We sell painted bedroom and hall furniture in the Louis XV manner and have no chest of drawers in the range. We want a free-standing commode with two long drawers, a serpentine front, cabriole legs and ornamental metal pulls.

1. **Room.** At most 1,100 mm wide and 550 mm deep. The top surface should be 750 to 950 mm above the floor, for lamps and ornaments.
2. **Handling.** It is delivered assembled, and two people carry it upstairs. Aim for 40 kg empty.
3. **Storage.** Each drawer holds 10 kg of folded clothes in a clear space of at least 750 x 340 x 120 mm high.
4. **Opening.** Each drawer opens at least 240 mm. It must stay in when pulled against its limit with 200 N, yet come out for cleaning without tools.
5. **Effort.** With 10 kg inside, a drawer should need no more than 50 N over its whole opening.
6. **Top load.** The top carries 50 kg anywhere and sags less than 2 mm.
7. **Stability.** It stands by itself with both drawers fully open and 10 kg in each. A 25 kg child hanging on an open drawer must not bring it down. Customers can do simple fitting work at home.
8. **Security.** Each drawer locks, and one key serves both.
9. **Climate.** Heated homes, 35 to 65 % relative humidity through the year. Nothing may split, and the drawers must stay free.
10. **Volume and price.** 200 a year. This is an upper-middle product: customers pay for what they see and touch, but hidden work must earn its cost.
11. **Maker.** A small furniture workshop with ordinary saws, planers, presses, routers (one CNC), drilling and jointing machines, sanding and a spray booth. It can buy from timber and board merchants, veneer and upholstery suppliers, glass cutters, foundries, turners, sheet-metal shops and cabinet hardware dealers.

# The design

**What the loads amount to**

1. A drawer weighs about 6 kg, so with its contents it is 16 kg, or 160 N. At a friction of 0.25 it slides with 160 x 0.25 = 40 N while it lies flat.
2. Chest, contents and top load come to about 37 + 20 + 50 = 107 kg, or nearly 1,100 N. On an uneven floor two diagonal legs carry it, 550 N each.
3. From 35 to 65 % humidity, wood moisture changes by about 5 %. Oak and tulipwood move about 0.28 % across the grain for each 1 %, so a 500 mm deep top moves 500 x 0.0028 x 5 = 7 mm. This governs many of the joints.

**A tall case on slender legs**

4. The top is 1,000 x 500 mm and its surface is 860 mm up. It and the drawer fronts are of tulipwood, which dents more easily than oak; in oak they would bring the chest to 41 kg, over its 40. The case is 964 mm wide and 436 mm deep at the posts. The front bows forward 34 mm.
5. Each leg and its corner post are one piece of oak, 832 mm long. The alternative is a box with separate legs fixed below. Dragging the loaded chest at a friction of 0.4 puts 110 N on each foot, and 110 x 0.35 m = 38 Nm at the knee. Dowels 40 mm apart would see nearly 1 kN; the solid knee, 58 mm square, sees about 1 MPa. One piece costs more oak, but it is the better joint.
6. The ankle narrows to 25 mm square. With 550 N on the toe's edge, 26 mm outside the ankle's centre both ways, bending is 2 x 550 x 26 / 2,604 = 11 MPa, which is low for oak along the grain, as it breaks at about 100 MPa.
7. Three level frames join the two sides: front rail, rear rail and two runners or kickers each. The middle and top front rails have twin tenons, 9 mm thick and 22 mm long. Each tenon's lower edge sits on the end of its mortise and sets the rail's height.

**Letting wide wood move**

8. A top glued or screwed fast all round would split or push the case apart. Two 8 mm dowels fix its front edge, so the overhang there stays constant. Nine beech buttons hold it down and slide in grooves. At the rear buttons, about 350 mm behind the dowels, the movement is 5 mm, and they have 5 mm of room.
9. Solid side panels, 340 mm wide, would move nearly 5 mm between glued legs. The sides, back, dust panels and drawer bottoms are therefore 6 mm plywood.
10. The drawers swell in height: 164.5 x 0.0028 x 5 = 2.3 mm. The apron and rail around the lower one swell (48 + 7) x 0.0028 x 5 = 0.8 mm into its opening. The gap is 2.5 mm, so the drawers are fitted at about 50 % humidity, with half of this movement still to come.

**A curved front that still takes flat hardware**

11. The serpentine has a straight run of 190 mm under each pull. Posts 146 mm apart with 41 mm rosettes need 187 mm, so the rosettes sit flat.
12. Drawer fronts are 25 mm tulipwood laminated on a form. Cut from solid, each would need stock about 60 mm thick, and the grain would run out at up to 11.5°. The front rails are only 43 and 47 mm high, so they are routed from solid.
13. The lips at the ends of a front land on the posts and stop the drawer. Grain runs out along them, so they resist the push. The upper lip would bend across its grain and stays 0.5 mm off the rail.

**Drawers on wood**

14. Steel slides would hold the effort down over the full opening, but they take about 13 mm a side and show as soon as a drawer opens. I chose pine sides on waxed beech runners, with 1 mm of play a side. Runners can be re-waxed for decades.
15. The price is tipping. A loaded drawer's weight centre is about 183 mm behind the post faces, so beyond that travel its rear lifts against the kickers. At the stop it is 92 mm ahead and the drawer's rear edge is 137 mm behind: 160 x 92 / 137 = 107 N upward, and (160 + 2 x 107) x 0.25 = 94 N to pull. That is over the 50 N allowed, so ball-bearing slides must replace these runners.
16. At 275 mm the drawer's back meets two beech turn buttons that hang 11 mm into the drawer. Turned level by hand, they let it out. A fixed stop would need a tool or a loose back.
17. Each drawer has two cast brass bails, meant for 150 N each and still to be tested. They turn in brass posts held by M4 screws from inside.

**Staying upright**

18. The case without drawers weighs about 26 kg, centred some 0.2 m behind the front toes: 50 Nm. Two loaded drawers at their stops take 27 Nm, which leaves 23 Nm.
19. A 25 kg child on a drawer's edge adds 250 x 0.317 = 79 Nm and tips it. Ballast at the back would have to be about 13 kg, which ruins the mass target. A drawer interlock does not help against a child on one drawer. Two wall straps, 770 mm up, need to hold only (79 - 23) / 0.77 = 73 N between them.

**Making 200 a year**

- Legs: sawn square, mortised, then profiled on the CNC router from two adjacent faces. Inner post faces stay flat as the datum.
- Top: edge-glued tulipwood, routed to outline, moulded on the front and both ends.
- Front rails and apron: routed to one serpentine, then tenoned and grooved. Notches in the apron keep a 4 mm cutter radius.
- Side rails, rear rails, runners and kickers: sawn, tenoned and grooved. Guides, stop blocks and buttons come from planed strip.
- Drawer sides and backs: 14 mm pine with machine dovetails, rounded to suit the cutter.
- Bails, rosettes and escutcheons: investment cast brass. Pull posts: turned from free-cutting brass rod.
- Bought: half-mortise locks with strikes and key, straps, wall fixings, dowels, screws, washers and pins.
- Finish: grey paint outside, wax on running faces, bare wood where glue goes.

**Order of assembly**

1. Glue each side: rear leg, side rail and side apron, panel, front leg.
2. Glue the three frames, with guides and dust panels in the lower two, and screw on the strike plates.
3. Push the frames into one side, add the other side and clamp square.
4. Set the top on its dowels and fit its buttons through the open back.
5. Screw on the back, mask the strike plates and paint the case, then screw on the straps.
6. Glue each drawer: bottom between front and back, then the sides. Paint the fronts.
7. Fit locks, escutcheons and pulls, and slide the drawers in.
8. Draw each drawer out and glue its two stop blocks, with their turn buttons, behind the rail.

**Check against the brief**

- Room: met; 1,000 x 500 mm, surface at 860 mm.
- Mass: not shown yet; the estimate is under 40 kg by less than a tenth, and the chest is still to be weighed. The top and drawer fronts are 20 litres, each 0.2 kg lighter in tulipwood than in oak, which leaves 41 - 4 = 37 kg. The slides named under Effort will add about 2 kg and make it 39 kg. That is only 1 kg under the aim, so a chest with the slides in must be weighed too.
- Storage: met; 838 x 380 x 136 mm, the height taken under the turn buttons. The 6 mm bottom should sag 1 to 1.5 mm under 10 kg.
- Opening: met at 275 mm, with removal by hand. The 200 N stop load is to be tested.
- Effort: missed. It is 40 N for about the first 183 mm, then rises to about 94 N. Pulled by one bail only, the drawer can also jam close to its stop. The drawers must run on ball-bearing slides that stop at 275 mm, hold the 200 N and release by hand; they show, and leave 838 - 2 x 12 = 814 mm of inside width. Still to be worked out are the choice of slide, what it is screwed to between the posts, the drawer's clearance over the runners, and the narrower box, whose sides meet the front where it still curves. The model still has the wooden runners, and it can't be released until the slides are in.
- Top load: met by calculation in the middle, where the tulipwood alone gives 500 x 916³ / (48 x 10,900 x 914,667) = 0.8 mm, and at the front edge, where the rail alone would give 1.5 mm. The back edge, over a lighter rail, is to be tested.
- Standing with both drawers open: met, with about 23 Nm left.
- Child on a drawer: not met unstrapped, since about 73 N on a drawer's edge tips it when both are open and loaded. The chest must be strapped. Strapped, the force is small, but straps, wall fixings and the drawer itself are to be tested.
- Locks: met; the bolt enters the rail by 6.5 mm, and the two locks are bought keyed alike.
- Climate: met by calculation only if the drawers are fitted at about 50 % humidity. Fitted at their driest, both could bind, with 2.9 mm (upper) and 3.1 mm (lower) of swelling in 2.5 mm gaps.
- Volume: the processes suit 200 a year. Price: not costed, so whether the hidden work earns its cost must be worked out before release.

design.py (build123d, millimetres) builds the pieces and their assembly, and ends with product, the parts list, where each made piece names the folder of its shop programs. Its other words: bodies: what moves as one, the first standing still; joins: how the copies of a body hold; joints: a tree, each at 0 in the pose drawn; stops: copies that meet at the end of a range; order: each copy with the way it comes from, and how far; show: about six seconds of the product at work; carries: the load of its use; yearly: how many are made in a year; spec: the ratings, loads, sizes and flows of such a product. Part 1 of 2:

FILE: design.py
"""Two-drawer commode with a serpentine front, cabriole legs and brass bail pulls."""
import math
from functools import cache

from build123d import *


# Case: the faces of the front posts lie at y = 0
CASE_W, CASE_H, POST = 964, 832, 48
CASE_D = 436
HALF, SPAN = CASE_W / 2 - POST, CASE_D - 2 * POST  # half the opening; length between front and rear posts
LEVELS = (408, 618, CASE_H)  # upper faces of apron, middle rail and top rail
RAIL_H, TOP_RAIL_H = 43, 47
FRAME_T, PLY = 22, 6  # thickness of apron and side frame, and of all plywood
REAR_T, REAR_H, LEAD_IN = 32, 30, 1.5  # the drawer rides up the lead-in onto the rear rail
RUNNER_W, GUIDE_W, GUIDE_H = 26, 14, 36
SIDE_RAIL_H, SIDE_APRON_TOP = 55, 412

# Serpentine, from the middle outward: swell, hollow, a straight run under the pull, and a hollow that meets the post square
SWELL_R, SWELL_TURN, HOLLOW_R, RUN, RUN_SLOPE, END_R = 580, 11.5, 540, 190, 3.5, 600

# Joints
PLAY, TENON_T, TENON_L, MORTISE_D = 0.2, 9, 22, 23
TENON_OUT, TENON_IN = POST - FRAME_T / 2, 17  # the two lines of tenons, from the post's inner corner
RAIL_TENON, REAR_TENON = (7, 33), (6, 21)  # above the rail's underside
APRON_TENON, SIDE_APRON_TENON, SIDE_RAIL_TENON = (360, 398), (360, 404), (785, 820)  # above the floor
GROOVE_W = 6.6  # takes EN 315 plywood, which is 5.4 to 6.4 thick
GROOVE_LIP, GROOVE_D, TONGUE_L = 10, 12, 11.5  # grooves of the level frames, and how far panels and runners go in
RUNNER_TENON, RUN_OUT_R = 10, 31.5  # thickness of a runner's tenon; its mortise runs out into the groove
PANEL_D, PANEL_IN = 8, 7.5  # depth of the side panels' grooves and the back's rebates, and how far a panel goes in
REBATE_W, REBATE_R = 32, 4  # the back's rebate runs out through the rear of post and knee

# Top
TOP_W, TOP_D, TOP_T, TOP_CORNER = 1000, 500, 28, 30
TOP_BACK = 12  # overhang at the back
MOULD_W, NOSE_R, NOSE_TURN, THUMB_R, THUMB_TURN, COVE_R = 24, 5, 115, 22, 52, 16
DOWEL_D, DOWEL_L, DOWELS = 8, 30, [(-330, 14), (330, 14)]  # they fix the top's front edge, so that it swells rearward
BUTTON_L, BUTTON_W, BUTTON_GAP, BUTTON_HEEL, BUTTON_DRAW = 32, 24, 5, 6, 1
BUTTON_X, BUTTON_Y = 140, (170, 320)  # on the rear rail and on the kickers

# Back
BACK_SCREW_X, BACK_SCREW_UP = (-300, 0, 300), 10

# Wall restraint: a strap on each rear post, where a hand reaches its buckle from the side
STRAP_W, STRAP_L, EYELET_T, BUCKLE = 25, 300, 3, (32, 56, 10)  # length between the eyelets, let right out
STRAP_IN, STRAP_Z = 22, 770  # its screw, from the post's inner face and above the floor
PLUG_D, PLUG_L, WALL_SCREW, PLUG_LEAN = 8, 40, (4.5, 50), 0.4  # a fixing leans as it lies on its screw's head

# Screw holes: diameter and depth of a pilot; diameter and countersink of a clearance hole
TOP_PILOT, BACK_PILOT, LOCK_PILOT, PIN_PILOT = (2.8, 24), (2.3, 20), (2.1, 15), (1, 11)
STRAP_PILOT, CATCH_PILOT, DOWEL_HOLE = (3.2, 34), (2.8, 36), (DOWEL_D, DOWEL_L / 2 + 1)
TOP_CLEAR, BACK_CLEAR, LOCK_CLEAR, STRAP_CLEAR, POST_CLEAR, PIN_CLEAR = (4.5, 8), (4, 7), (3.4, 6), (5, 9), 4.5, 1.6

# Leg sections: height, inner and outer face from the post's inner corner, radius of the outer, side and inner edges
KNEE = [(387, 0, POST, 12, 1, 1), (368, 0, 54.5, 14, 7.5, 1), (350, 0, 58, 15, 10.5, 1)]
SHANK = [KNEE[-1], (330, 7.5, 59.5, 15, 9, 2.5), (305, 11.5, 59, 14, 7, 3.5), (275, 11.5, 55.5, 13, 5.5, 4),
         (243, 9, 50.5, 12, 5, 4), (210, 6, 45, 11, 4.5, 4), (176, 4, 39.5, 10, 4, 4), (143, 3.5, 35, 9, 4, 4),
         (112, 5.5, 34, 8, 4, 4), (86, 9.5, 35.5, 7, 3.5, 3.5), (66, 13, 38, 6, 3, 3)]
HOOF = [SHANK[-1], (61, 14, 39.5, 6, 3, 3), (56.5, 14.5, 43, 6, 3, 3), (52.5, 15, 47.5, 6, 3, 3), (47, 15.5, 50, 6, 3, 3),
        (41, 16, 49, 6, 3, 3), (35, 16.5, 47, 6, 3, 3), (27, 17, 47.5, 5.5, 3, 3), (18, 17, 49.5, 5, 3, 3),
        (9, 17, 51, 5, 3, 3), (0, 17, 51.5, 5, 3, 3)]

# Aprons: curves of the lower edge from the middle outward, as (distance, height)
APRON_FOOT, NOTCH_R = KNEE[-1][0], 4
APRON_RAIL_H = 36  # the ledge behind the apron
LOBE = [(0, 330.5), (83, 358.5)]
WAVE = [LOBE[-1], (120, 346.5), (156, 350), (195, 359.5), (241, 372), (303, 378.5), (335, 374), (357, 361)]
ARCH = [WAVE[-1], (396, 367.5), (HALF, APRON_FOOT)]
SIDE_WAVE = [(0, 338), (45, 347), (110, 365), (145, 361), (SPAN / 2, APRON_FOOT)]

# Drawer: z = 0 at the running edges of its sides
FRONT_W, FRONT_H, PROUD, BORDER, BORDER_STEP, BORDER_R = 900, 173, 11, 10, 3, 6
FRONT_T, SIDE_T, BACK_T = 25, 14, 14
RELIEF, LIP_GAP = 1, 0.5  # front and back stand clear of the rail below, and the upper lip of the rail behind it
BOX_HALF, BOX_H, BOX_END = HALF - 1, 164.5, 412
TAIL_W, TAIL_L, TAIL_ANGLE, TAIL_PITCH, TAILS, TAIL_PLAY = 16, 10, 14, 26.9, 6, 0.1  # half-blind machine dovetails
TAIL_Z = [BOX_H / 2 + TAIL_PITCH * (k - (TAILS - 1) / 2) for k in range(TAILS)]
BOTTOM_Z, BOTTOM_D = TAIL_Z[0], 6  # the bottom's groove runs out in the lowest dovetail
INSIDE = FRONT_T - PROUD  # y of the front's inner face at its ends
SIDE_L = BOX_END - BACK_T - INSIDE  # between the shoulders

# Out-stop: two turn buttons hang into each drawer and catch its back; turned aside, they let it out
TRAVEL = 275  # two thirds of the box
CATCH_W, CATCH_T, CATCH_L = 20, 16, 16  # the turn button, and the distance between the centres of its ends
STOP_W, STOP_H, STOP_L = 24, 23, BOX_END - BACK_T - TRAVEL - CATCH_T - POST  # its block behind the front rail

# Pulls
PULL_X, PULL_Z, PULL_SPAN = 285, 90, 146
PIVOT = 13  # the bail's axis, off the face
PETALS, ROSETTE_D, ROSETTE_H, ROSETTE_HUB, ROSETTE_PETAL = 16, 41, 6, 6, (1.3, 3.7)  # a petal's radius at root and tip
BAIL_D, BAIL_DROP, BEAD_D, BAIL_ARM, BAIL_BENDS = 6.5, 36, 14, (54, 62), (32, 4.5)  # the arm's foot and top from the middle
STRAND_R, STRAND_T, STRAND_START, STRAND_PITCH, STRAND_LEAN = (4.4, 5.4, 6, 6.1, 5.8, 5.1, 4.3), 4.2, 17, 4.7, 35
HEAD_D, EYE_Z = 10, PIVOT - ROSETTE_H
POST_NECK = [(HEAD_D / 2, 0), (HEAD_D / 2, 1), (4, 2), (4, EYE_Z - 3)]  # collar and neck under the ball, as (radius, height)
PIN_D, EYE_D, END_PLAY, GATE_LAND = 4, 4.5, 0.5, 6.5
RIB_L, RIB_RISE = 48, 3.2  # a rib behind the bail's necks
PAD_X, PAD_D = 24, 8  # a flat pad behind each rope takes a gate
SHANK_D, SHANK_L, SHANK_HOLE, SHANK_HOLE_L, ROSETTE_HOLE = 6.8, 20, 7, 16, 7.5
TAP_D, TAP_PITCH, TAP_L, TAP_DRILL_L = 4, 0.7, 11, 14  # ISO metric M4
WASHER, WAVE_WASHER = (12, 1), (9, 0.5)  # diameter and thickness, ISO 7093 and DIN 137 for M4

# Escutcheon and lock
PLATE_D, PLATE_H, PLATE_Z, PLATE_HUB, PLATE_PETAL = 47, 4, 80, 11, (2.2, 4.4)
KEYHOLE, KEY_UP, KEY_DROP = (8, 5.5), 4.5, 11  # eye and slot; the eye above the middle; the slot below the eye
PLATE_PIN, PLATE_SEAT = 18, 0.8
SEAT_D, KEYWAY = PLATE_D + 1, (9, 6)  # the escutcheon's seat, and the keyhole in the wood
LOCK_PLATE, LOCK_BODY = (68, 106, 2), (40, 100, 10)  # width, height, thickness
LOCK_R, LIP_R, LOCK_PLAY = 6, 3, 0.5  # corners of the lock's plate and lip; room in its recess
BOLT_W, BOLT_T, BOLT_L, BOLT_TAIL, BOLT_THROW, BOLT_MORTISE = 20, 5, 50, 10, 9, (30, 7, 10)
LOCK_SCREWS = [(x, z) for x in (-28, 28) for z in (75, 145)]
STRIKE, STRIKE_SLOT, STRIKE_BAR = (56, 24, 2), (24, 6), 3  # the strike plate, its slot
KEY_T = 5.5

LOW = (Align.CENTER, Align.CENTER, Align.MIN)
HIGH = (Align.CENTER, Align.CENTER, Align.MAX)

with BuildLine() as curve:
    swell = JernArc((0, 0), (1, 0), SWELL_R, SWELL_TURN)
    hollow = JernArc(swell @ 1, swell % 1, HOLLOW_R, RUN_SLOPE - SWELL_TURN)
    run = PolarLine(hollow @ 1, RUN, RUN_SLOPE)
    CURVE_END = JernArc(run @ 1, run % 1, END_R, -RUN_SLOPE) @ 1
BOW = CURVE_END.Y
FACE_Y = -BOW - PROUD  # the drawer's face in the middle
LOCK_Y = FACE_Y + FRONT_T - 1  # the seat of the lock's plate
LOCK_FLOOR, BOLT_Y = LOCK_Y - LOCK_BODY[2] - LOCK_PLAY, LOCK_Y - STRIKE_SLOT[1] / 2
STRIKE_Y = BOLT_Y - STRIKE_SLOT[1] / 2 - STRIKE_BAR + STRIKE[1] / 2
STRIKE_SCREWS = [Pos(x, STRIKE_Y + 4) * Rot(180, 0, 0) for x in (-20, 20)]
PULL_Y = FACE_Y + (run @ 0).Y + (PULL_X - (run @ 0).X) * math.tan(math.radians(RUN_SLOPE))
PULLS = [Pos(s * PULL_X, PULL_Y, PULL_Z) * Rot(0, 0, s * RUN_SLOPE) * Rot(90, 0, 0) for s in (-1, 1)]
POSTS = [pull * Pos(s * PULL_SPAN / 2, 0) for pull in PULLS for s in (-1, 1)]
PLATE = Pos(0, FACE_Y + PLATE_SEAT, PLATE_Z) * Rot(90, 0, 0)
PIN_SEATS = [Pos(0, s * PLATE_PIN, PLATE_H / 2) for s in (-1, 1)]
RAIL_Z = (LEVELS[0] - RAIL_H, LEVELS[1] - RAIL_H, CASE_H - TOP_RAIL_H)  # undersides of runners and kickers
REAR_Z = [z - REAR_H for z in LEVELS]
BUTTON_T, BUTTON_REACH = GROOVE_LIP + PLY, BUTTON_GAP + BUTTON_L / 2
BUTTONS = [Pos(s * (HALF - RUNNER_W - BUTTON_REACH), y) * Rot(0, 0, 90 - 90 * s) for s in (-1, 1) for y in BUTTON_Y]
BUTTONS += [Pos(s * BUTTON_X, CASE_D - POST - BUTTON_REACH) * Rot(0, 0, 90) for s in (-1, 1)]
BUTTONS += [Pos(s * PULL_X, PULL_Y + PROUD + POST if s else POST - BOW) * Rot(0, 0, s * RUN_SLOPE - 90) * Pos(-BUTTON_REACH, 0) for s in (-1, 0, 1)]
CATCHES = [Pos(s * (HALF - RUNNER_W - STOP_W / 2), POST + STOP_L, z + RELIEF + STOP_H / 2) * Rot(-90, 0, 0) for z in RAIL_Z[1:] for s in (-1, 1)]


def serpentine(y, half):
    """The line of the front from -half to half, its ends at y."""
    right = [*curve.edges(), Edge.make_line(CURVE_END, (half, BOW))]
    return Wire([*right, *(e.mirror(Plane.YZ) for e in right)]).translate((0, y - BOW))


def plan(y, half, back):
    """A board with a serpentine front edge and a straight back."""
    rest = Wire.make_polygon([(half, y), (half, back), (-half, back), (-half, y)], close=False)
    return Face(Wire([*serpentine(y, half).edges(), *rest.edges()]))


def band(y0, y1, half):
    """A strip between two serpentines."""
    ends = [Edge.make_line((x, y0), (x, y1)) for x in (-half, half)]
    return Face(Wire([*serpentine(y0, half).edges(), *serpentine(y1, half).edges(), *ends]))


def block(x, y, z):
    """A box between pairs of coordinates."""
    return Solid.make_box(x[1] - x[0], y[1] - y[0], z[1] - z[0], Plane((x[0], y[0], z[0])))


def tenons(half, y, z):
    """A tenon at each end of a rail."""
    return [block(x, (y - TENON_T / 2, y + TENON_T / 2), z) for x in ((-half - TENON_L, -half), (half, half + TENON_L))]


def groove_z(top):
    return top - GROOVE_LIP - GROOVE_W, top - GROOVE_LIP


def runner_mortises(top, y):
    """One in each end of a rail, open to its shoulder; y is the middle of the run-out."""
    with BuildPart() as mortises:
        with BuildSketch(Plane.XY.offset(top - GROOVE_LIP)):
            with Locations((-HALF, y), (HALF, y)):
                SlotCenterToCenter(2 * RUNNER_W, 2 * RUN_OUT_R)
        extrude(amount=-RUNNER_TENON - PLAY)
    return mortises.part


def front_groove(top):
    """The groove along the back of a front rail, and the runners' mortises."""
    groove = Solid.extrude(Pos(0, 0, groove_z(top)[0]) * band(POST - GROOVE_D, POST + 1, HALF), (0, 0, GROOVE_W))
    return [groove, runner_mortises(top, POST - GROOVE_D + RUN_OUT_R)]


def countersink(d, head):
    CounterSinkHole(d / 2, head / 2, counter_sink_angle=90)


def pilot(d, depth):
    Hole(d / 2, depth)


def mortise(line, tenon, z=0):
    """Square-ended; the tenon's lower edge bears on it and sets the rail's height."""
    return "mortise", line, z + tenon[0], z + tenon[1] + PLAY, TENON_T + PLAY, MORTISE_D


# Cuts in a post's inner face: kind, line, from and to height, width, depth
FRONT_MORTISES = [mortise(TENON_OUT, APRON_TENON), *[mortise(v, RAIL_TENON, z) for v in (TENON_OUT, TENON_IN) for z in RAIL_Z[1:]]]
REAR_MORTISES = [mortise(TENON_IN, REAR_TENON, z) for z in REAR_Z]
REAR_MORTISES += [("rebate", REAR_T + REBATE_W / 2, REAR_Z[0] - REBATE_R, CASE_H + 2 * REBATE_R, REBATE_W, PANEL_D)]
SIDE_MORTISES = [mortise(TENON_OUT, tenon) for tenon in (SIDE_APRON_TENON, SIDE_RAIL_TENON)]
SIDE_MORTISES += [("groove", TENON_OUT, SIDE_APRON_TENON[1] - GROOVE_W, SIDE_RAIL_TENON[0] + GROOVE_W, GROOVE_W, PANEL_D)]
LEGS = {"Front leg left": (FRONT_MORTISES, SIDE_MORTISES), "Front leg right": (SIDE_MORTISES, FRONT_MORTISES),
        "Rear leg left": (SIDE_MORTISES, REAR_MORTISES), "Rear leg right": (REAR_MORTISES, SIDE_MORTISES)}
STRAP_SEATS = {"Rear leg left": Pos(POST, STRAP_IN, STRAP_Z) * Rot(0, 90, 0), "Rear leg right": Pos(STRAP_IN, POST, STRAP_Z) * Rot(-90, 0, 0)}


def leg_section(z, inner, outer, r_outer, r_side, r_inner):
    corners = [(inner, inner), (outer, inner), (outer, outer), (inner, outer)]
    with BuildSketch() as section:
        Polygon(*corners, align=None)
        for corner, r in zip(corners, (r_inner, r_side, r_outer, r_side)):
            fillet(section.vertices().sort_by_distance(corner)[0], r)
    return Pos(0, 0, z) * section.face()


@cache
def leg_blank():
    """Post, knee, shank and hoof, alike on both sides of the diagonal."""
    with BuildPart() as post:
        extrude(leg_section(*KNEE[0]), CASE_H - KNEE[0][0], dir=(0, 0, 1))
    return post.part.fuse(*[loft([leg_section(*row) for row in rows]) for rows in (KNEE, SHANK, HOOF)], glue=True)


def post_cut(face, kind, line, z0, z1, width):
    with BuildSketch(face) as outline:
        with Locations((line, (z0 + z1) / 2)):
            Rectangle(width, z1 - z0)
        if kind == "rebate":
            fillet(outline.vertices(), REBATE_R)
    return outline.sketch.face()


def make_leg(name):
    with BuildPart() as leg:
        add(leg_blank())
        for face, way, cuts in zip((Plane.YZ, Plane.XZ), ((1, 0, 0), (0, 1, 0)), LEGS[name]):
            for *cut, depth in cuts:
                extrude(post_cut(face, *cut), depth, dir=way, mode=Mode.SUBTRACT)
        if name in STRAP_SEATS:
            with Locations(STRAP_SEATS[name]):
                pilot(*STRAP_PILOT)
    return leg.part


def top_flat():
    """The flat of the top, inside its moulding."""
    flat = plan(MOULD_W - (TOP_W - CASE_W) / 2, TOP_W / 2 - MOULD_W, CASE_D + TOP_BACK)
    corners = [v for v in flat.vertices() if abs(v.X) > HALF and v.Y < POST]
    return flat.fillet_2d(TOP_CORNER - MOULD_W, corners)


def top_rim():
    """The moulding runs along the front and both ends."""
    return Wire(top_flat().edges().sort_by(Axis.Y)[:-1])


def moulding():
    """Nose, thumbnail and cove, as (distance outside the flat, height)."""
    nose = JernArc((MOULD_W - NOSE_R, 0), (1, 0), NOSE_R, NOSE_TURN)
    thumb = JernArc(nose @ 1, nose % 1, THUMB_R, THUMB_TURN)
    return nose, thumb, RadiusArc(thumb @ 1, (0, TOP_T), COVE_R)


def make_top():
    with BuildPart() as top:
        extrude(top_flat(), TOP_T, dir=(0, 0, 1))  # edge-glued boards with the grain along the width, drawn as one panel
        with BuildSketch(Plane((TOP_W / 2 - MOULD_W, CASE_D + TOP_BACK), (1, 0, 0), (0, -1, 0))):
            with BuildLine():
                add(moulding())
                Polyline((0, TOP_T), (-4, TOP_T), (-4, 0), (MOULD_W - NOSE_R, 0))
            make_face()
        sweep(path=top_rim())
        with Locations(*[button * Rot(180, 0, 0) for button in BUTTONS]):
            pilot(*TOP_PILOT)
        with Locations(*[Pos(p) * Rot(180, 0, 0) for p in DOWELS]):
            pilot(*DOWEL_HOLE)
    return top.part


def make_button():
    """Only its heel touches the top, at z = 0, so the screw draws the tongue up against the groove's lip, in which it can slide."""
    end, across = BUTTON_L / 2, (-BUTTON_W / 2, BUTTON_W / 2)
    with BuildPart() as button:
        Box(BUTTON_L, BUTTON_W, BUTTON_T, align=HIGH)
        add(block((0, end + GROOVE_D), across, (-BUTTON_T, -GROOVE_LIP)))
        add(block((BUTTON_HEEL - end, end), across, (-BUTTON_DRAW, 0)), mode=Mode.SUBTRACT)
        with Locations(Pos(0, 0, -BUTTON_T) * Rot(180, 0, 0)):
            countersink(*TOP_CLEAR)
    return button.part


def strike_outline(play=0):
    with BuildSketch() as outline:
        with Locations((0, STRIKE_Y)):
            RectangleRounded(STRIKE[0] + 2 * play, STRIKE[1] + 2 * play, LIP_R)
    return outline.face()


def make_front_rail(height):
    with BuildPart() as rail:
        extrude(band(0, POST, HALF), height, dir=(0, 0, 1))
        for line in (TENON_OUT, TENON_IN):
            add(tenons(HALF, POST - line, RAIL_TENON))  # twin tenons
        add(front_groove(height), mode=Mode.SUBTRACT)
        with BuildSketch():
            with Locations((0, BOLT_Y)):
                SlotOverall(*BOLT_MORTISE[:2])
        extrude(amount=BOLT_MORTISE[2], mode=Mode.SUBTRACT)
        extrude(strike_outline(PLAY), STRIKE[2], mode=Mode.SUBTRACT)
        with Locations(*[Pos(0, 0, STRIKE[2]) * screw for screw in STRIKE_SCREWS]):
            pilot(*LOCK_PILOT)
    return rail.part


def make_middle_rail():
    return make_front_rail(RAIL_H)


def make_top_rail():
    with BuildPart() as rail:
        add(make_front_rail(TOP_RAIL_H))
        with Locations(*[(x, y, TOP_RAIL_H) for x, y in DOWELS]):
            pilot(*DOWEL_HOLE)
    return rail.part


def apron_edge():
    """The scalloped lower edge, from leg to leg."""
    right = [TangentArc(LOBE, tangent=(1, 0)), Spline(WAVE), ThreePointArc(ARCH)]
    return Wire([e for line in right for edge in line.edges() for e in (edge, edge.mirror(Plane.YZ))])


def make_apron():
    """Bottom rail and scalloped skirt in one; z is the height above the floor."""
    top, edge = LEVELS[0], apron_edge()
    with BuildPart() as apron:
        with BuildSketch(Plane.XZ) as outline:
            with BuildLine():
                add(edge)
                Polyline((HALF, APRON_FOOT), (HALF, top), (-HALF, top), (-HALF, APRON_FOOT))
            make_face()
            notches = [v for v in outline.vertices() if abs(abs(v.X) - LOBE[-1][0]) < 1]
            fillet(notches, NOTCH_R)  # the notches beside the lobe keep the cutter's radius
        extrude(amount=POST, both=True)
        extrude(band(0, POST, HALF), top, dir=(0, 0, 1), mode=Mode.INTERSECT)
        extrude(band(FRAME_T, POST + 1, HALF), top - APRON_RAIL_H, dir=(0, 0, 1), mode=Mode.SUBTRACT)
        add(tenons(HALF, POST - TENON_OUT, APRON_TENON))
        add(front_groove(top), mode=Mode.SUBTRACT)
    return apron.part

def make_rear_rail():
    with BuildPart() as rail:
        add(block((-HALF, HALF), (0, REAR_T), (0, REAR_H)))
        chamfer(rail.edges().filter_by(Axis.X).group_by(Axis.Z)[-1].sort_by(Axis.Y)[0], LEAD_IN)
        add(tenons(HALF, TENON_IN, REAR_TENON))
        add(block((-HALF, HALF), (0, GROOVE_D), groove_z(REAR_H)), mode=Mode.SUBTRACT)
        add(runner_mortises(REAR_H, GROOVE_D - RUN_OUT_R), mode=Mode.SUBTRACT)
        with Locations(*[Pos(x, REAR_T, BACK_SCREW_UP) * Rot(-90, 0, 0) for x in BACK_SCREW_X]):
            pilot(*BACK_PILOT)
    return rail.part

def make_runner(height=RAIL_H):
    """Lies along x; y = 0 is its outer face."""
    half = SPAN / 2
    with BuildPart() as runner:
        add(block((-half, half), (0, RUNNER_W), (0, height)))
        add(block((-half - TONGUE_L, half + TONGUE_L), (0, RUNNER_W), (height - GROOVE_LIP - RUNNER_TENON, height - GROOVE_LIP)))
        add(block((-SPAN, SPAN), (RUNNER_W - GROOVE_D, RUNNER_W), groove_z(height)), mode=Mode.SUBTRACT)
    return runner.part


def make_kicker():
    return make_runner(TOP_RAIL_H)


def make_guide():
    with BuildPart() as guide:
        Box(GUIDE_W, SPAN - 1, GUIDE_H)
    return guide.part


def make_stop_block():
    """Glued to the runner or kicker, it butts on the front rail; the turn button lies on z = 0."""
    with BuildPart() as stop:
        Box(STOP_W, STOP_H, STOP_L, align=HIGH)
        pilot(*CATCH_PILOT)
    return stop.part


def make_turn_button():
    """Turns on its screw at the origin, and hangs toward +y."""
    with BuildPart() as button:
        with BuildSketch():
            SlotCenterPoint((0, CATCH_L / 2), (0, 0), CATCH_W)
        extrude(amount=CATCH_T)
        with Locations((0, 0, CATCH_T)):
            countersink(*TOP_CLEAR)
    return button.part


def make_dust_panel():
    with BuildPart() as panel:
        extrude(plan(POST - TONGUE_L, HALF - RUNNER_W + TONGUE_L, CASE_D - POST + TONGUE_L), PLY, dir=(0, 0, 1))
    return panel.part


def make_side_rail():
    """Lies along x, centred on its tenons; z is the height above the floor."""
    z = CASE_H - SIDE_RAIL_H
    with BuildPart() as rail:
        with Locations((0, 0, z)):
            Box(SPAN, FRAME_T, SIDE_RAIL_H, align=LOW)
            Box(SPAN, GROOVE_W, PANEL_D, align=LOW, mode=Mode.SUBTRACT)
        add(tenons(SPAN / 2, 0, SIDE_RAIL_TENON))
    return rail.part


def side_edge():
    return Spline([(-x, z) for x, z in SIDE_WAVE[:0:-1]] + SIDE_WAVE)


def make_side_apron():
    with BuildPart() as apron:
        with BuildSketch(Plane.XZ):
            with BuildLine():
                add(side_edge())
                Polyline(SIDE_WAVE[-1], (SPAN / 2, SIDE_APRON_TOP), (-SPAN / 2, SIDE_APRON_TOP), (-SPAN / 2, APRON_FOOT))
            make_face()
        extrude(amount=FRAME_T / 2, both=True)
        with Locations((0, 0, SIDE_APRON_TOP)):
            Box(SPAN, GROOVE_W, PANEL_D, align=HIGH, mode=Mode.SUBTRACT)
        add(tenons(SPAN / 2, 0, SIDE_APRON_TENON))
    return apron.part


def make_side_panel():
    with BuildPart() as panel:
        Box(SPAN + 2 * PANEL_IN, PLY, CASE_H - SIDE_RAIL_H - SIDE_APRON_TOP + 2 * PANEL_IN, align=LOW)
    return panel.part


BACK_SCREWS = [Pos(x, PLY, z + BACK_SCREW_UP) * Rot(-90, 0, 0) for z in REAR_Z for x in BACK_SCREW_X]


def make_back():
    """Lies in the rebates of the rear posts; z is the height above the floor."""
    half = HALF + PANEL_IN
    with BuildPart() as back:
        add(block((-half, half), (0, PLY), (REAR_Z[0], CASE_H - 1)))
        with Locations(*BACK_SCREWS):
            countersink(*BACK_CLEAR)
    return back.part


def dovetail(width):
    """Narrow at z = 0, full width at its tip, -TAIL_L; round at the origin, and running out along +x."""
    with BuildPart() as tail:
        with BuildSketch(Plane.YZ.offset(SIDE_T - TAIL_W / 2)):
            Trapezoid(width, TAIL_L, 90 - TAIL_ANGLE, align=(Align.CENTER, Align.MAX))
        extrude(amount=TAIL_W / 2 - SIDE_T)
        Cone(width / 2, width / 2 - TAIL_L * math.tan(math.radians(TAIL_ANGLE)), TAIL_L, 180, rotation=(0, 0, 90), align=(Align.CENTER, Align.MIN, Align.MAX))
    return tail.part


TAIL_X = BOX_HALF - SIDE_T + TAIL_W / 2
BOTTOM_GROOVE = (BOTTOM_Z - GROOVE_W / 2, BOTTOM_Z + GROOVE_W / 2)


def sockets(y):
    """Dovetail sockets at both ends of a face that looks along +y."""
    return [Pos(s * TAIL_X, y, z) * Rot(-90, 0, 90 - 90 * s) * dovetail(TAIL_W) for s in (-1, 1) for z in TAIL_Z]


def keyhole(eye, slot):
    with BuildSketch() as hole:
        with Locations((0, KEY_UP)):
            Circle(eye / 2)
        with Locations((0, KEY_UP - KEY_DROP / 2)):
            SlotCenterToCenter(KEY_DROP, slot, rotation=90)
    return hole.sketch


def lip_recess():
    """The lock's lip lies flush in the upper edge of the drawer front."""
    with BuildSketch(Plane.XZ.offset(-LOCK_FLOOR)) as recess:
        with Locations((0, BOX_H)):
            SlotCenterToCenter(LOCK_PLATE[0] + 2 * LOCK_PLAY, 2 * LOCK_PLATE[2])
    return recess.sketch.face()


def make_drawer_front():
    """Laminated on a form. The lips at its ends land on the posts, and are the closing stop; the upper lip stays clear of the rail."""
    foot, height = Pos(0, 0, RELIEF), FRONT_H - RELIEF
    with BuildPart() as front:
        extrude(foot * band(BORDER_STEP - PROUD, 0, FRONT_W / 2), height, dir=(0, 0, 1))
        face = front.faces().filter_by(lambda f: f.normal_at().Y < -0.5)
        fillet([e for e in face.edges() if abs(e.center().Z - FRONT_H / 2) > BORDER or abs(e.center().X) > HALF], BORDER_R)
        extrude(foot * Pos(0, 0, BORDER) * band(-PROUD, -1, FRONT_W / 2 - BORDER), height - 2 * BORDER, dir=(0, 0, 1))
        extrude(foot * band(-1, INSIDE, BOX_HALF), BOX_H - RELIEF, dir=(0, 0, 1))
        extrude(Pos(0, 0, BOX_H) * band(-LIP_GAP, 1, FRONT_W / 2 + 1), FRONT_H, dir=(0, 0, 1), mode=Mode.SUBTRACT)
        add(sockets(INSIDE), mode=Mode.SUBTRACT)
        extrude(Pos(0, 0, BOTTOM_GROOVE[0]) * band(INSIDE - BOTTOM_D, POST, TAIL_X), GROOVE_W, dir=(0, 0, 1), mode=Mode.SUBTRACT)
        for (width, height, _), y in ((LOCK_PLATE, LOCK_Y), (LOCK_BODY, LOCK_FLOOR)):
            with BuildSketch(Plane.XZ.offset(-y)):  # recess for the lock, open at the top
                with Locations((0, BOX_H)):
                    RectangleRounded(width + 2 * LOCK_PLAY, 2 * (height + LOCK_PLAY), LOCK_R)
            extrude(amount=-FRONT_T, mode=Mode.SUBTRACT)
        extrude(lip_recess(), FRONT_T, dir=(0, 1, 0), mode=Mode.SUBTRACT)
        with Locations(*[Pos(x, LOCK_Y, z) * Rot(-90, 0, 0) for x, z in LOCK_SCREWS]):
            pilot(*LOCK_PILOT)
        with Locations(PLATE):
            Cylinder(SEAT_D / 2, PROUD, align=LOW, mode=Mode.SUBTRACT)
            with Locations((0, -PLATE_PIN), (0, PLATE_PIN)):
                pilot(*PIN_PILOT)
        extrude(PLATE * keyhole(*KEYWAY), FRONT_T, dir=(0, 1, 0), mode=Mode.SUBTRACT)
        with Locations(*POSTS):
            pilot(SHANK_HOLE, SHANK_HOLE_L)
        with Locations(*[post * Pos(0, 0, -SHANK_HOLE_L) for post in POSTS]):
            CounterSinkHole(POST_CLEAR / 2, SHANK_HOLE / 2, FRONT_T - SHANK_HOLE_L + 1, 118)
    return front.part


def make_drawer_side():
    """Lies along y, inner face at x = 0; both ends alike."""
    with BuildPart() as side:
        add(block((0, SIDE_T), (-SIDE_L / 2, SIDE_L / 2), (0, BOX_H)))
        add([Pos(TAIL_W / 2, s * SIDE_L / 2, z) * Rot(90 * s, 0, 0) * dovetail(TAIL_W - TAIL_PLAY) for s in (-1, 1) for z in TAIL_Z])
        add(block((0, BOTTOM_D), (-SIDE_L, SIDE_L), BOTTOM_GROOVE), mode=Mode.SUBTRACT)
    return side.part


def make_drawer_back():
    """Inner face at y = 0, looking along +y."""
    with BuildPart() as back:
        add(block((-BOX_HALF, BOX_HALF), (-BACK_T, 0), (RELIEF, BOX_H)))
        add(sockets(0), mode=Mode.SUBTRACT)
        add(block((-TAIL_X, TAIL_X), (-BOTTOM_D, 0), BOTTOM_GROOVE), mode=Mode.SUBTRACT)
    return back.part


def make_drawer_bottom():
    reach = BOTTOM_D - 0.5
    with BuildPart() as bottom:
        extrude(plan(INSIDE - reach, BOX_HALF - SIDE_T + reach, BOX_END - BACK_T + reach), PLY, dir=(0, 0, 1))
    return bottom.part


def flower(d, hub_r, hub_h, root_r, tip_r):
    """A ring of round-ended petals that rise to a flat hub, standing on z = 0."""
    tip, root = Vector(d / 2 - tip_r, 0, 0), Vector(hub_r - 1, 0, hub_h - root_r - 0.3)
    length = (tip - root).length
    with BuildPart() as petal:
        with BuildSketch():
            with BuildLine():
                flank = Line((0, root_r), (length - 1, tip_r - 0.1))
                Polyline(TangentArc(flank @ 1, (length + tip_r, 0), tangent=flank % 1) @ 1, (0, 0), flank @ 0)
            make_face()
        revolve(axis=Axis.X)
    with BuildPart() as ring:
        with BuildSketch(Plane.XZ):
            Polygon((0, 0), (tip.X, 0), (tip.X, 1.5), (hub_r, root.Z + 0.7), (hub_r, hub_h), (0, hub_h), align=None)
        revolve(axis=Axis.Z)
        with PolarLocations(0, PETALS, 180 / PETALS):
            add(Plane(root, x_dir=tip - root, z_dir=(0, 1, 0)).location * Rot(90, 0, 0) * petal.part)
        split(bisect_by=Plane.XY)
    return ring.part


def make_rosette():
    with BuildPart() as rosette:
        add(flower(ROSETTE_D, ROSETTE_HUB, ROSETTE_H, *ROSETTE_PETAL))
        Hole(ROSETTE_HOLE / 2, 2 * ROSETTE_H)
    return rosette.part


def escutcheon_casting():
    with BuildPart() as plate:
        add(flower(PLATE_D, PLATE_HUB, PLATE_H, *PLATE_PETAL))
        extrude(keyhole(*KEYHOLE), PLATE_H, mode=Mode.SUBTRACT)
        with Locations(*PIN_SEATS):
            Cylinder(3.5 / 2, PLATE_H, align=LOW, mode=Mode.SUBTRACT)  # seats for the pins' heads
    return plate.part


def make_escutcheon():
    with BuildPart() as plate:
        add(escutcheon_casting())
        with Locations(*PIN_SEATS):
            Hole(PIN_CLEAR / 2)
    return plate.part


def make_bail():
    """Hangs toward -y from its pins on the x axis; two ropes of opposite twist flank the bead."""
    shoulder = PULL_SPAN / 2 - HEAD_D / 2 - END_PLAY
    with BuildLine() as path:
        FilletPolyline((0, -BAIL_DROP), (BAIL_ARM[0], -BAIL_DROP), (BAIL_ARM[1], 0), (shoulder, 0), radius=BAIL_BENDS)
    with BuildPart() as bail:
        with BuildSketch(Plane.YZ):
            with Locations((-BAIL_DROP, 0)):
                Circle(BAIL_D / 2)
        sweep(path=path.wire())
        with BuildSketch(Plane.YZ):
            with Locations((-BAIL_DROP, -RIB_RISE / 2)):
                SlotCenterToCenter(RIB_RISE, BAIL_D, rotation=90)
        extrude(amount=RIB_L / 2)
        with Locations(Pos(shoulder, 0) * Rot(0, 90, 0)):
            Cylinder(PIN_D / 2, HEAD_D - END_PLAY, align=LOW)
        for k, r in enumerate(STRAND_R):  # the rope's turns are leaning rings, so that the wax leaves a two-part die
            with BuildPart(mode=Mode.PRIVATE) as strand:
                with BuildSketch():
                    SlotOverall(2 * r, STRAND_T, rotation=90)
                    split(bisect_by=Plane.XZ, keep=Keep.BOTTOM)
                revolve(axis=Axis.X)
            at = (STRAND_START + k * STRAND_PITCH) / path.wire().length
            way = path.wire() % at
            add(Pos(path.wire() @ at) * Rot(0, 0, math.degrees(math.atan2(way.Y, way.X)) - STRAND_LEAN) * strand.part)
        with Locations((PAD_X, -BAIL_DROP)):
            Cylinder(PAD_D / 2, GATE_LAND, align=HIGH)
        mirror(about=Plane.YZ)
        with Locations((0, -BAIL_DROP)):
            Sphere(BEAD_D / 2)
        split(bisect_by=Plane.XY.offset(-GATE_LAND))  # the gates are ground off the back of bead and pads
    return bail.part


def make_pull_post():
    """z = 0 is the shoulder that traps the rosette; the shank is tapped M4."""
    with BuildPart() as post:
        with BuildSketch(Plane.XZ):
            with BuildLine():
                Polyline((0, EYE_Z + HEAD_D / 2), (0, -SHANK_L), (SHANK_D / 2, -SHANK_L), (SHANK_D / 2, 0), *POST_NECK)
                RadiusArc(POST_NECK[-1], (0, EYE_Z + HEAD_D / 2), -HEAD_D / 2)
            make_face()
        revolve(axis=Axis.Z)
        with Locations(Pos(0, 0, -SHANK_L) * Rot(180, 0, 0)):
            CounterBoreHole((TAP_D - TAP_PITCH) / 2, TAP_D / 2, TAP_L, TAP_DRILL_L)
        with Locations(Pos(0, 0, EYE_Z) * Rot(0, 90, 0)):
            Hole(EYE_D / 2, HEAD_D)
    return post.part


# Bought parts
def make_lock_case():
    """Half-mortise drawer lock; the origin lies on the plate's seat, level with the drawer's underside."""
    with BuildPart() as case:
        for (width, height, thick), way in ((LOCK_PLATE, -1), (LOCK_BODY, 1)):
            with BuildSketch(Plane.XZ) as outline:
                with Locations((0, BOX_H - height / 2)):
                    Rectangle(width, height)
                fillet(outline.vertices().group_by(Axis.Y)[0], LOCK_R)
            extrude(amount=way * thick)
        with BuildSketch(Plane.XY.offset(BOX_H)) as lip:
            Rectangle(LOCK_PLATE[0], LOCK_BODY[2], align=(Align.CENTER, Align.MAX))
            fillet(lip.vertices().group_by(Axis.Y)[0], LIP_R)
        extrude(amount=-LOCK_PLATE[2])
        y = (BOLT_Y - LOCK_Y - BOLT_T / 2 - 0.1, BOLT_Y - LOCK_Y + BOLT_T / 2 + 0.1)
        add(block((-BOLT_W / 2 - 0.1, BOLT_W / 2 + 0.1), y, (BOX_H - BOLT_L, BOX_H)), mode=Mode.SUBTRACT)
        add(block((-BOLT_W / 2 - 4, BOLT_W / 2 + 4), y, (BOX_H - BOLT_L, BOX_H - BOLT_L + BOLT_TAIL + BOLT_THROW)), mode=Mode.SUBTRACT)
        extrude(Pos(0, 0, PLATE_Z) * Rot(90, 0, 0) * keyhole(7, 4), LOCK_BODY[2], dir=(0, -1, 0), mode=Mode.SUBTRACT)
        with Locations(Pos(0, 0, PLATE_Z + KEY_UP) * Rot(90, 0, 0)):
            Cylinder(1.5, LOCK_BODY[2], align=LOW)
        with Locations(*[Pos(x, LOCK_PLATE[2], z) * Rot(-90, 0, 0) for x, z in LOCK_SCREWS]):
            CounterSinkHole(LOCK_CLEAR[0] / 2, LOCK_CLEAR[1] / 2, LOCK_PLATE[2], 90)
    return case.part


def make_lock_bolt():
    with BuildPart() as bolt:
        Box(BOLT_W, BOLT_T, BOLT_L, align=HIGH)
        with Locations((0, 0, -BOLT_L)):
            Box(BOLT_W + 6, BOLT_T, BOLT_TAIL, align=LOW)
    return bolt.part


def make_strike():
    """Comes with the lock, and lies flush in the rail's underside."""
    with BuildPart() as strike:
        extrude(strike_outline(), STRIKE[2])
        with Locations((0, BOLT_Y)):
            Box(*STRIKE_SLOT, STRIKE[2], align=LOW, mode=Mode.SUBTRACT)
        with Locations(*STRIKE_SCREWS):
            countersink(*LOCK_CLEAR)
    return strike.part


def make_key():
    """Comes with the locks, and is kept in the upper drawer."""
    with BuildPart() as key:
        Torus(11, KEY_T / 2)
        with Locations(Pos(11, 0) * Rot(0, 90, 0)):
            Cylinder(2.5, 50, align=LOW)
        add(block((53, 61), (0, 12), (-1.25, 1.25)))
        with Locations(Pos(61, 0) * Rot(0, 90, 0)):
            Hole(3.2 / 2, 11)
    return key.part


def make_wood_screw(d, length):
    with BuildPart() as screw:
        with BuildSketch(Plane.XZ):
            Polygon((0, 0), (0, -length), (d / 2, 1.2 * d - length), (d / 2, -d / 2), (d, 0), align=None)
        revolve(axis=Axis.Z)
    return screw.part


def make_pan_screw():
    with BuildPart() as screw:
        Cylinder(4, 3.1, align=LOW)
        fillet(screw.edges().sort_by(Axis.Z)[-1], 1.6)
        Cylinder(2, 20, align=HIGH)
    return screw.part


def make_washer(d, thick):
    with BuildPart() as washer:
        Cylinder(d / 2, thick, align=LOW)
        Hole(4.3 / 2)
    return washer.part


def make_pin():
    with BuildPart() as pin:
        Cylinder(1.5, 1, align=LOW)
        fillet(pin.edges().sort_by(Axis.Z)[-1], 0.8)
        Cylinder(0.7, 12, align=HIGH)
    return pin.part


def make_dowel():
    with BuildPart() as dowel:
        Cylinder((DOWEL_D - 0.1) / 2, DOWEL_L)
        chamfer(dowel.edges().filter_by(GeomType.CIRCLE), 1)
    return dowel.part


def make_strap():
    """Two lengths of webbing, each with a countersunk eyelet, and a buckle that parts and tightens them; it runs along +y."""
    with BuildPart() as strap:
        with BuildSketch():
            SlotCenterPoint((0, STRAP_L / 2), (0, 0), STRAP_W)
        extrude(amount=EYELET_T / 2)
        with Locations((0, STRAP_L / 3)):
            Box(*BUCKLE, align=LOW)
        with Locations((0, 0, EYELET_T), (0, STRAP_L, EYELET_T)):
            Cylinder(8, EYELET_T, align=HIGH)
            countersink(*STRAP_CLEAR)
    return strap.part


def make_wall_fixing():
    """A plug with its screw started in it."""
    with BuildPart() as fixing:
        Cylinder(PLUG_D / 2, PLUG_L, align=HIGH)
        add(Pos(0, 0, PLUG_L) * make_wood_screw(*WALL_SCREW))
    return fixing.part


DRAWERS = [Pos(0, 0, z) for z in LEVELS[:2]]
STRAPS = [Pos(s * (HALF + STRAP_IN), CASE_D, STRAP_Z) * Rot(-90, 0, 0) for s in (-1, 1)]
KIT = DRAWERS[1] * Pos(0, 120, BOTTOM_GROOVE[0] + PLY)  # key and wall fixings lie in the upper drawer
POST_BACK = Pos(0, 0, -FRONT_T * math.cos(math.radians(RUN_SLOPE))) * Rot(180, 0, 0)

if __name__ == "__main__":
    def copies(piece, *places):
        return [place * piece for place in places]

    def in_drawers(piece, *places):
        return [drawer * place * piece for drawer in DRAWERS for place in places]

    rear, under, turned = CASE_D - POST, Rot(180, 0, 0), Rot(0, 0, 180)
    sides = [Pos(s * (HALF + TENON_OUT), CASE_D / 2) * Rot(0, 0, -90 * s) for s in (-1, 1)]
    behind = Pos(0, rear + REAR_T)
    runners = [Pos(s * HALF, CASE_D / 2) * Rot(0, 0, 90 * s) for s in (-1, 1)]
    assembly = Compound(children=[
        Pos(0, 0, CASE_H) * make_top(),  # Top-1
        Pos(-HALF, POST) * turned * make_leg("Front leg left"),  # Front leg left-1
        Pos(HALF, POST) * Rot(0, 0, -90) * make_leg("Front leg right"),  # Front leg right-1
        Pos(-HALF, rear) * Rot(0, 0, 90) * make_leg("Rear leg left"),  # Rear leg left-1
        Pos(HALF, rear) * make_leg("Rear leg right"),  # Rear leg right-1
        Location() * make_apron(),  # Apron-1
        Pos(0, 0, RAIL_Z[1]) * make_middle_rail(),  # Middle rail-1
        Pos(0, 0, RAIL_Z[2]) * make_top_rail(),  # Top rail-1
        *copies(make_rear_rail(), *[Pos(0, rear, z) for z in REAR_Z]),  # Rear rail
        *copies(make_side_rail(), *sides),  # Side rail
        *copies(make_side_apron(), *sides),  # Side apron
        *copies(make_side_panel(), *[side * Pos(0, (GROOVE_W - PLY) / 2, SIDE_APRON_TOP - PANEL_IN) for side in sides]),  # Side panel
        *copies(make_runner(), *[Pos(0, 0, z) * runner for z in RAIL_Z[:2] for runner in runners]),  # Runner
        *copies(make_kicker(), *[Pos(0, 0, RAIL_Z[2]) * runner for runner in runners]),  # Kicker

        *in_drawers(make_guide(), *[Pos(s * (HALF + GUIDE_W / 2), CASE_D / 2) for s in (-1, 1)]),  # Guide
        *copies(make_dust_panel(), *[Pos(0, 0, groove_z(z)[0]) for z in LEVELS[:2]]),  # Dust panel
        *copies(make_stop_block(), *CATCHES),  # Stop block
        *copies(make_turn_button(), *CATCHES),  # Turn button
        *copies(make_wood_screw(4, 50), *[catch * Pos(0, 0, CATCH_T) for catch in CATCHES]),  # Turn button screw
        *copies(make_strike(), *[Pos(0, 0, z) for z in RAIL_Z[1:]]),  # Strike plate
        *copies(make_wood_screw(3, 16), *[Pos(0, 0, z) * screw for z in RAIL_Z[1:] for screw in STRIKE_SCREWS]),  # Strike screw

        behind * make_back(),  # Back-1
        *copies(make_strap(), *STRAPS),  # Anti-tip strap
        *copies(make_wood_screw(4.5, 35), *[strap * Pos(0, 0, EYELET_T) for strap in STRAPS]),  # Strap screw
        *copies(make_button(), *[Pos(0, 0, CASE_H) * button for button in BUTTONS]),  # Button
        *copies(make_wood_screw(4, 40), *[Pos(0, 0, CASE_H - BUTTON_T) * button * under for button in BUTTONS]),  # Button screw
        *copies(make_dowel(), *[Pos(x, y, CASE_H) for x, y in DOWELS]),  # Top dowel
        *copies(make_wood_screw(3.5, 25), *[behind * place for place in BACK_SCREWS]),  # Back screw
        *in_drawers(make_drawer_front(), Location()),  # Drawer front
        *in_drawers(make_drawer_side(), *[Pos(s * (BOX_HALF - SIDE_T), INSIDE + SIDE_L / 2) * Rot(0, 0, 90 - 90 * s) for s in (-1, 1)]),  # Drawer side
        *in_drawers(make_drawer_back(), Pos(0, BOX_END - BACK_T) * turned),  # Drawer back
        *in_drawers(make_drawer_bottom(), Pos(0, 0, BOTTOM_GROOVE[0])),  # Drawer bottom
        *in_drawers(make_rosette(), *POSTS),  # Rosette
        *in_drawers(make_pull_post(), *[post * Pos(0, 0, ROSETTE_H) for post in POSTS]),  # Pull post
        *in_drawers(make_bail(), *[pull * Pos(0, 0, PIVOT) for pull in PULLS]),  # Bail
        *in_drawers(make_washer(*WASHER), *[post * POST_BACK for post in POSTS]),  # Washer
        *in_drawers(make_washer(*WAVE_WASHER), *[post * POST_BACK * Pos(0, 0, WASHER[1]) for post in POSTS]),  # Wave washer
        *in_drawers(make_pan_screw(), *[post * POST_BACK * Pos(0, 0, WASHER[1] + WAVE_WASHER[1]) for post in POSTS]),  # Post screw
        *in_drawers(make_escutcheon(), PLATE),  # Escutcheon
        *in_drawers(make_pin(), *[PLATE * seat for seat in PIN_SEATS]),  # Escutcheon pin
        *in_drawers(make_lock_case(), Pos(0, LOCK_Y)),  # Lock case
        *in_drawers(make_lock_bolt(), Pos(0, BOLT_Y, BOX_H)),  # Lock bolt
        *in_drawers(make_wood_screw(3, 16), *[Pos(x, LOCK_Y + LOCK_PLATE[2], z) * Rot(-90, 0, 0) for x, z in LOCK_SCREWS]),  # Lock screw
        KIT * Pos(-20, 0, KEY_T / 2) * make_key(),  # Key-1
        *copies(make_wall_fixing(), *[KIT * Pos(x, 0, PLUG_D / 2) * Rot(90 - PLUG_LEAN, 0, 0) * Pos(0, 0, PLUG_L) for x in (80, 100)]),  # Wall fixing
    ])

PAINT = "#7b7369 paint"
BRASS = "antique brass"
LOCK = "half-mortise drawer lock, 80 to pin"
MADE = {("tulipwood", PAINT): ["Top", "Drawer front"],
        ("oak", PAINT): [*LEGS, "Apron", "Middle rail", "Top rail", "Side rail", "Side apron"],
        ("plywood", PAINT): ["Side panel", "Back"],
        ("plywood", "plywood"): ["Dust panel", "Drawer bottom"],
        ("pine", "pine"): ["Rear rail", "Guide", "Drawer side", "Drawer back"],
        ("beech", "beech"): ["Runner", "Kicker", "Button", "Stop block", "Turn button"],
        ("brass CC754S", BRASS): ["Bail", "Rosette", "Escutcheon"],
        ("brass C360", BRASS): ["Pull post"]}
pieces = {name: {"folder": name.lower().replace(" ", "_"), "material": material, "finish": finish}
          for (material, finish), names in MADE.items() for name in names}
pieces["Pull post"]["threads"] = [{"male": False, "d": TAP_D, "pitch": TAP_PITCH, "from": [0, 0, -SHANK_L], "to": [0, 0, TAP_L - SHANK_L]}]


def named(piece, *numbers):
    return [f"{piece}-{n}" for n in numbers]


def put(names, way=None, travel=40):
    return {"put": names, "from": list(way), "travel": travel} if way else {"put": names}


LEFT, RIGHT, FORE, AFT, BELOW, ABOVE = (-1, 0, 0), (1, 0, 0), (0, -1, 0), (0, 1, 0), (0, 0, -1), (0, 0, 1)
FRAMES = [("Apron-1", "Rear rail-1", named("Runner", 1, 2)), ("Middle rail-1", "Rear rail-2", named("Runner", 3, 4)),
          ("Top rail-1", "Rear rail-3", named("Kicker", 1, 2))]
THROUGH_BACK, THROUGH_DRAWER = [(0, 0, -90), (0, CASE_D + POST, 0)], [(0, 0, -60), (0, -200, 0), (0, 0, 200)]
CATCH_STOPS = (-8.6, 104.1), (-8.6, 187.2)  # degrees inward: the turn buttons meet runner and dust panel, or the kicker both ways
BAIL_STOP = 9.6  # degrees past upright, where the bead meets the front
bodies, joins, joints, stops, order = {"case": []}, [], [], [], []

for n, hand in ((1, "left"), (2, "right")):
    front_leg, rear_leg, rails = f"Front leg {hand}-1", f"Rear leg {hand}-1", [f"Side rail-{n}", f"Side apron-{n}"]
    joins += [[rail, leg, "glue"] for rail in (*rails, f"Side panel-{n}") for leg in (front_leg, rear_leg)]
    joins += [[rail, leg, "glue"] for frame in FRAMES for rail, leg in zip(frame, (front_leg, rear_leg))]
    order.append({"group": f"{hand} side", "steps": [put([rear_leg]), put(rails, FORE), put([f"Side panel-{n}"], FORE, 400), put([front_leg], FORE)]})

for n, (front_rail, rear_rail, bearers) in enumerate(FRAMES, 1):
    joins += [[bearer, rail, "glue"] for bearer in bearers for rail in (front_rail, rear_rail)]
    steps = [put([rear_rail]), put(bearers, FORE)]
    if n < 3:
        guides = named("Guide", 2 * n - 1, 2 * n)
        joins += [[guide, runner, "glue"] for guide, runner in zip(guides, bearers)]
        steps += [put(guides, ABOVE), put([f"Dust panel-{n}"], FORE, 420)]
    steps.append(put([front_rail], FORE))
    if n > 1:
        steps += [put([f"Strike plate-{n - 1}"], BELOW), put(named("Strike screw", 2 * n - 3, 2 * n - 2), BELOW)]
    order.append({"group": f"frame {n}", "steps": steps})

joins += [[dowel, "Top rail-1", "glue"] for dowel in named("Top dowel", 1, 2)]
order += [put(["@left side"]), *[put([f"@frame {n}"], RIGHT, 60) for n in (1, 2, 3)], put(["@right side"], RIGHT, 60),
          put(named("Top dowel", 1, 2), ABOVE), put(["Top-1"], ABOVE),
          *[{"put": [f"Button-{n}"], "path": [list(-BUTTON_REACH * Plane(button).x_dir), *THROUGH_BACK]} for n, button in enumerate(BUTTONS, 1)],
          {"put": named("Button screw", *range(1, len(BUTTONS) + 1)), "path": THROUGH_BACK},
          put(["Back-1"], AFT), put(named("Back screw", *range(1, 10)), AFT),
          put(named("Anti-tip strap", 1, 2), AFT), put(named("Strap screw", 1, 2), AFT)]
kit = ["Key-1", *named("Wall fixing", 1, 2)]

for n, name in ((1, "lower"), (2, "upper")):
    front, back, lock, bolt = f"Drawer front-{n}", f"Drawer back-{n}", f"Lock case-{n}", f"Lock bolt-{n}"
    left, right = named("Drawer side", 2 * n - 1, 2 * n)
    joins += [[side, end, "glue"] for side in (left, right) for end in (front, back, f"Drawer bottom-{n}")]
    joins += [[pin, front, "press"] for pin in named("Escutcheon pin", 2 * n - 1, 2 * n)]  # nailed into smaller pilots
    steps = [put([front]), put([f"Drawer bottom-{n}"], AFT), put([back], AFT), put([left], LEFT), put([right], RIGHT),
             put([lock, bolt], AFT), put(named("Lock screw", *range(4 * n - 3, 4 * n + 1)), AFT),
             put([f"Escutcheon-{n}"], FORE), put(named("Escutcheon pin", 2 * n - 1, 2 * n), FORE)]
    joints += [{"name": f"{name} drawer", "type": "slide", "on": "case", "moves": f"{name} drawer", "at": [0, 0, LEVELS[n - 1]],
                "axis": FORE, "range": [0, TRAVEL], "comes_out": True},  # further only with both turn buttons turned level
               {"name": f"{name} bolt", "type": "slide", "on": f"{name} drawer", "moves": f"{name} bolt", "at": [0, BOLT_Y, LEVELS[n - 1] + BOX_H],
                "axis": ABOVE, "range": [0, BOLT_THROW], "holds_by": [bolt, lock]}]  # the key throws it and the lock's own lever holds it
    stops += [{"joint": f"{name} drawer", "at": 0, "between": [front, "Front leg left-1"]},
              {"joint": f"{name} drawer", "at": TRAVEL, "between": [back, f"Turn button-{2 * n}"]}]
    bodies[f"{name} drawer"] = [copy for step in steps for copy in step["put"] if copy != bolt]
    bodies[f"{name} bolt"] = [bolt]
    for k, hand, pull in zip((2 * n - 1, 2 * n), ("left", "right"), PULLS):
        face, bail = Plane(DRAWERS[n - 1] * pull * Pos(0, 0, PIVOT)), f"{name} {hand} bail"
        rosettes, posts, *fixings = (named(piece, 2 * k - 1, 2 * k) for piece in ("Rosette", "Pull post", "Washer", "Wave washer", "Post screw"))
        order.append({"group": f"pull {k}", "steps": [put([f"Bail-{k}"]), put(posts[:1], -face.x_dir), put(posts[1:], face.x_dir), put(rosettes, -face.z_dir)]})
        steps += [put([f"@pull {k}"], face.z_dir), *[put(pair, -face.z_dir) for pair in fixings]]
        bodies[f"{name} drawer"] += sum(fixings, rosettes + posts)
        bodies[bail] = [f"Bail-{k}"]
        joints.append({"name": bail, "type": "hinge", "on": f"{name} drawer", "moves": bail, "at": list(face.origin),
                       "axis": list(-face.x_dir), "range": [-BAIL_STOP, 180 + BAIL_STOP], "holds_by": "hand"})
        stops += [{"joint": bail, "at": end, "between": [f"Bail-{k}", front]} for end in joints[-1]["range"]]
    if name == "upper":
        steps.append(put(kit, ABOVE, 160))
        bodies["upper drawer"] += kit
    order += [{"group": f"{name} drawer", "steps": steps}, put([f"@{name} drawer"], FORE, 460)]
    drawn_out = {copy: [0, -TRAVEL + CATCH_T, 0] for body in bodies if body.startswith(name) for copy in bodies[body]}
    for k, hand, axis, bearer in zip((2 * n - 1, 2 * n), ("left", "right"), (FORE, AFT), FRAMES[n][2]):
        catch, stop, button, screw = f"{name} {hand} catch", f"Stop block-{k}", f"Turn button-{k}", f"Turn button screw-{k}"
        # once the drawer runs well, it is drawn out and the block is rubbed into the corner just behind the rail
        order += [{"group": catch, "steps": [put([stop]), put([button], AFT), put([screw], AFT, 60)]},
                  {"put": [f"@{catch}"], "path": THROUGH_DRAWER, "aside": drawn_out}]
        joins.append([stop, bearer, "glue"])
        bodies[catch] = [button]
        joints.append({"name": catch, "type": "hinge", "on": "case", "moves": catch, "at": list(CATCHES[k - 1].position),
                       "axis": axis, "range": CATCH_STOPS[n - 1], "holds_by": [button, screw]})
        stops += [{"joint": catch, "at": end, "between": [button, other]}
                  for end, other in zip(CATCH_STOPS[n - 1], (bearer, "Dust panel-2" if name == "lower" else bearer))]
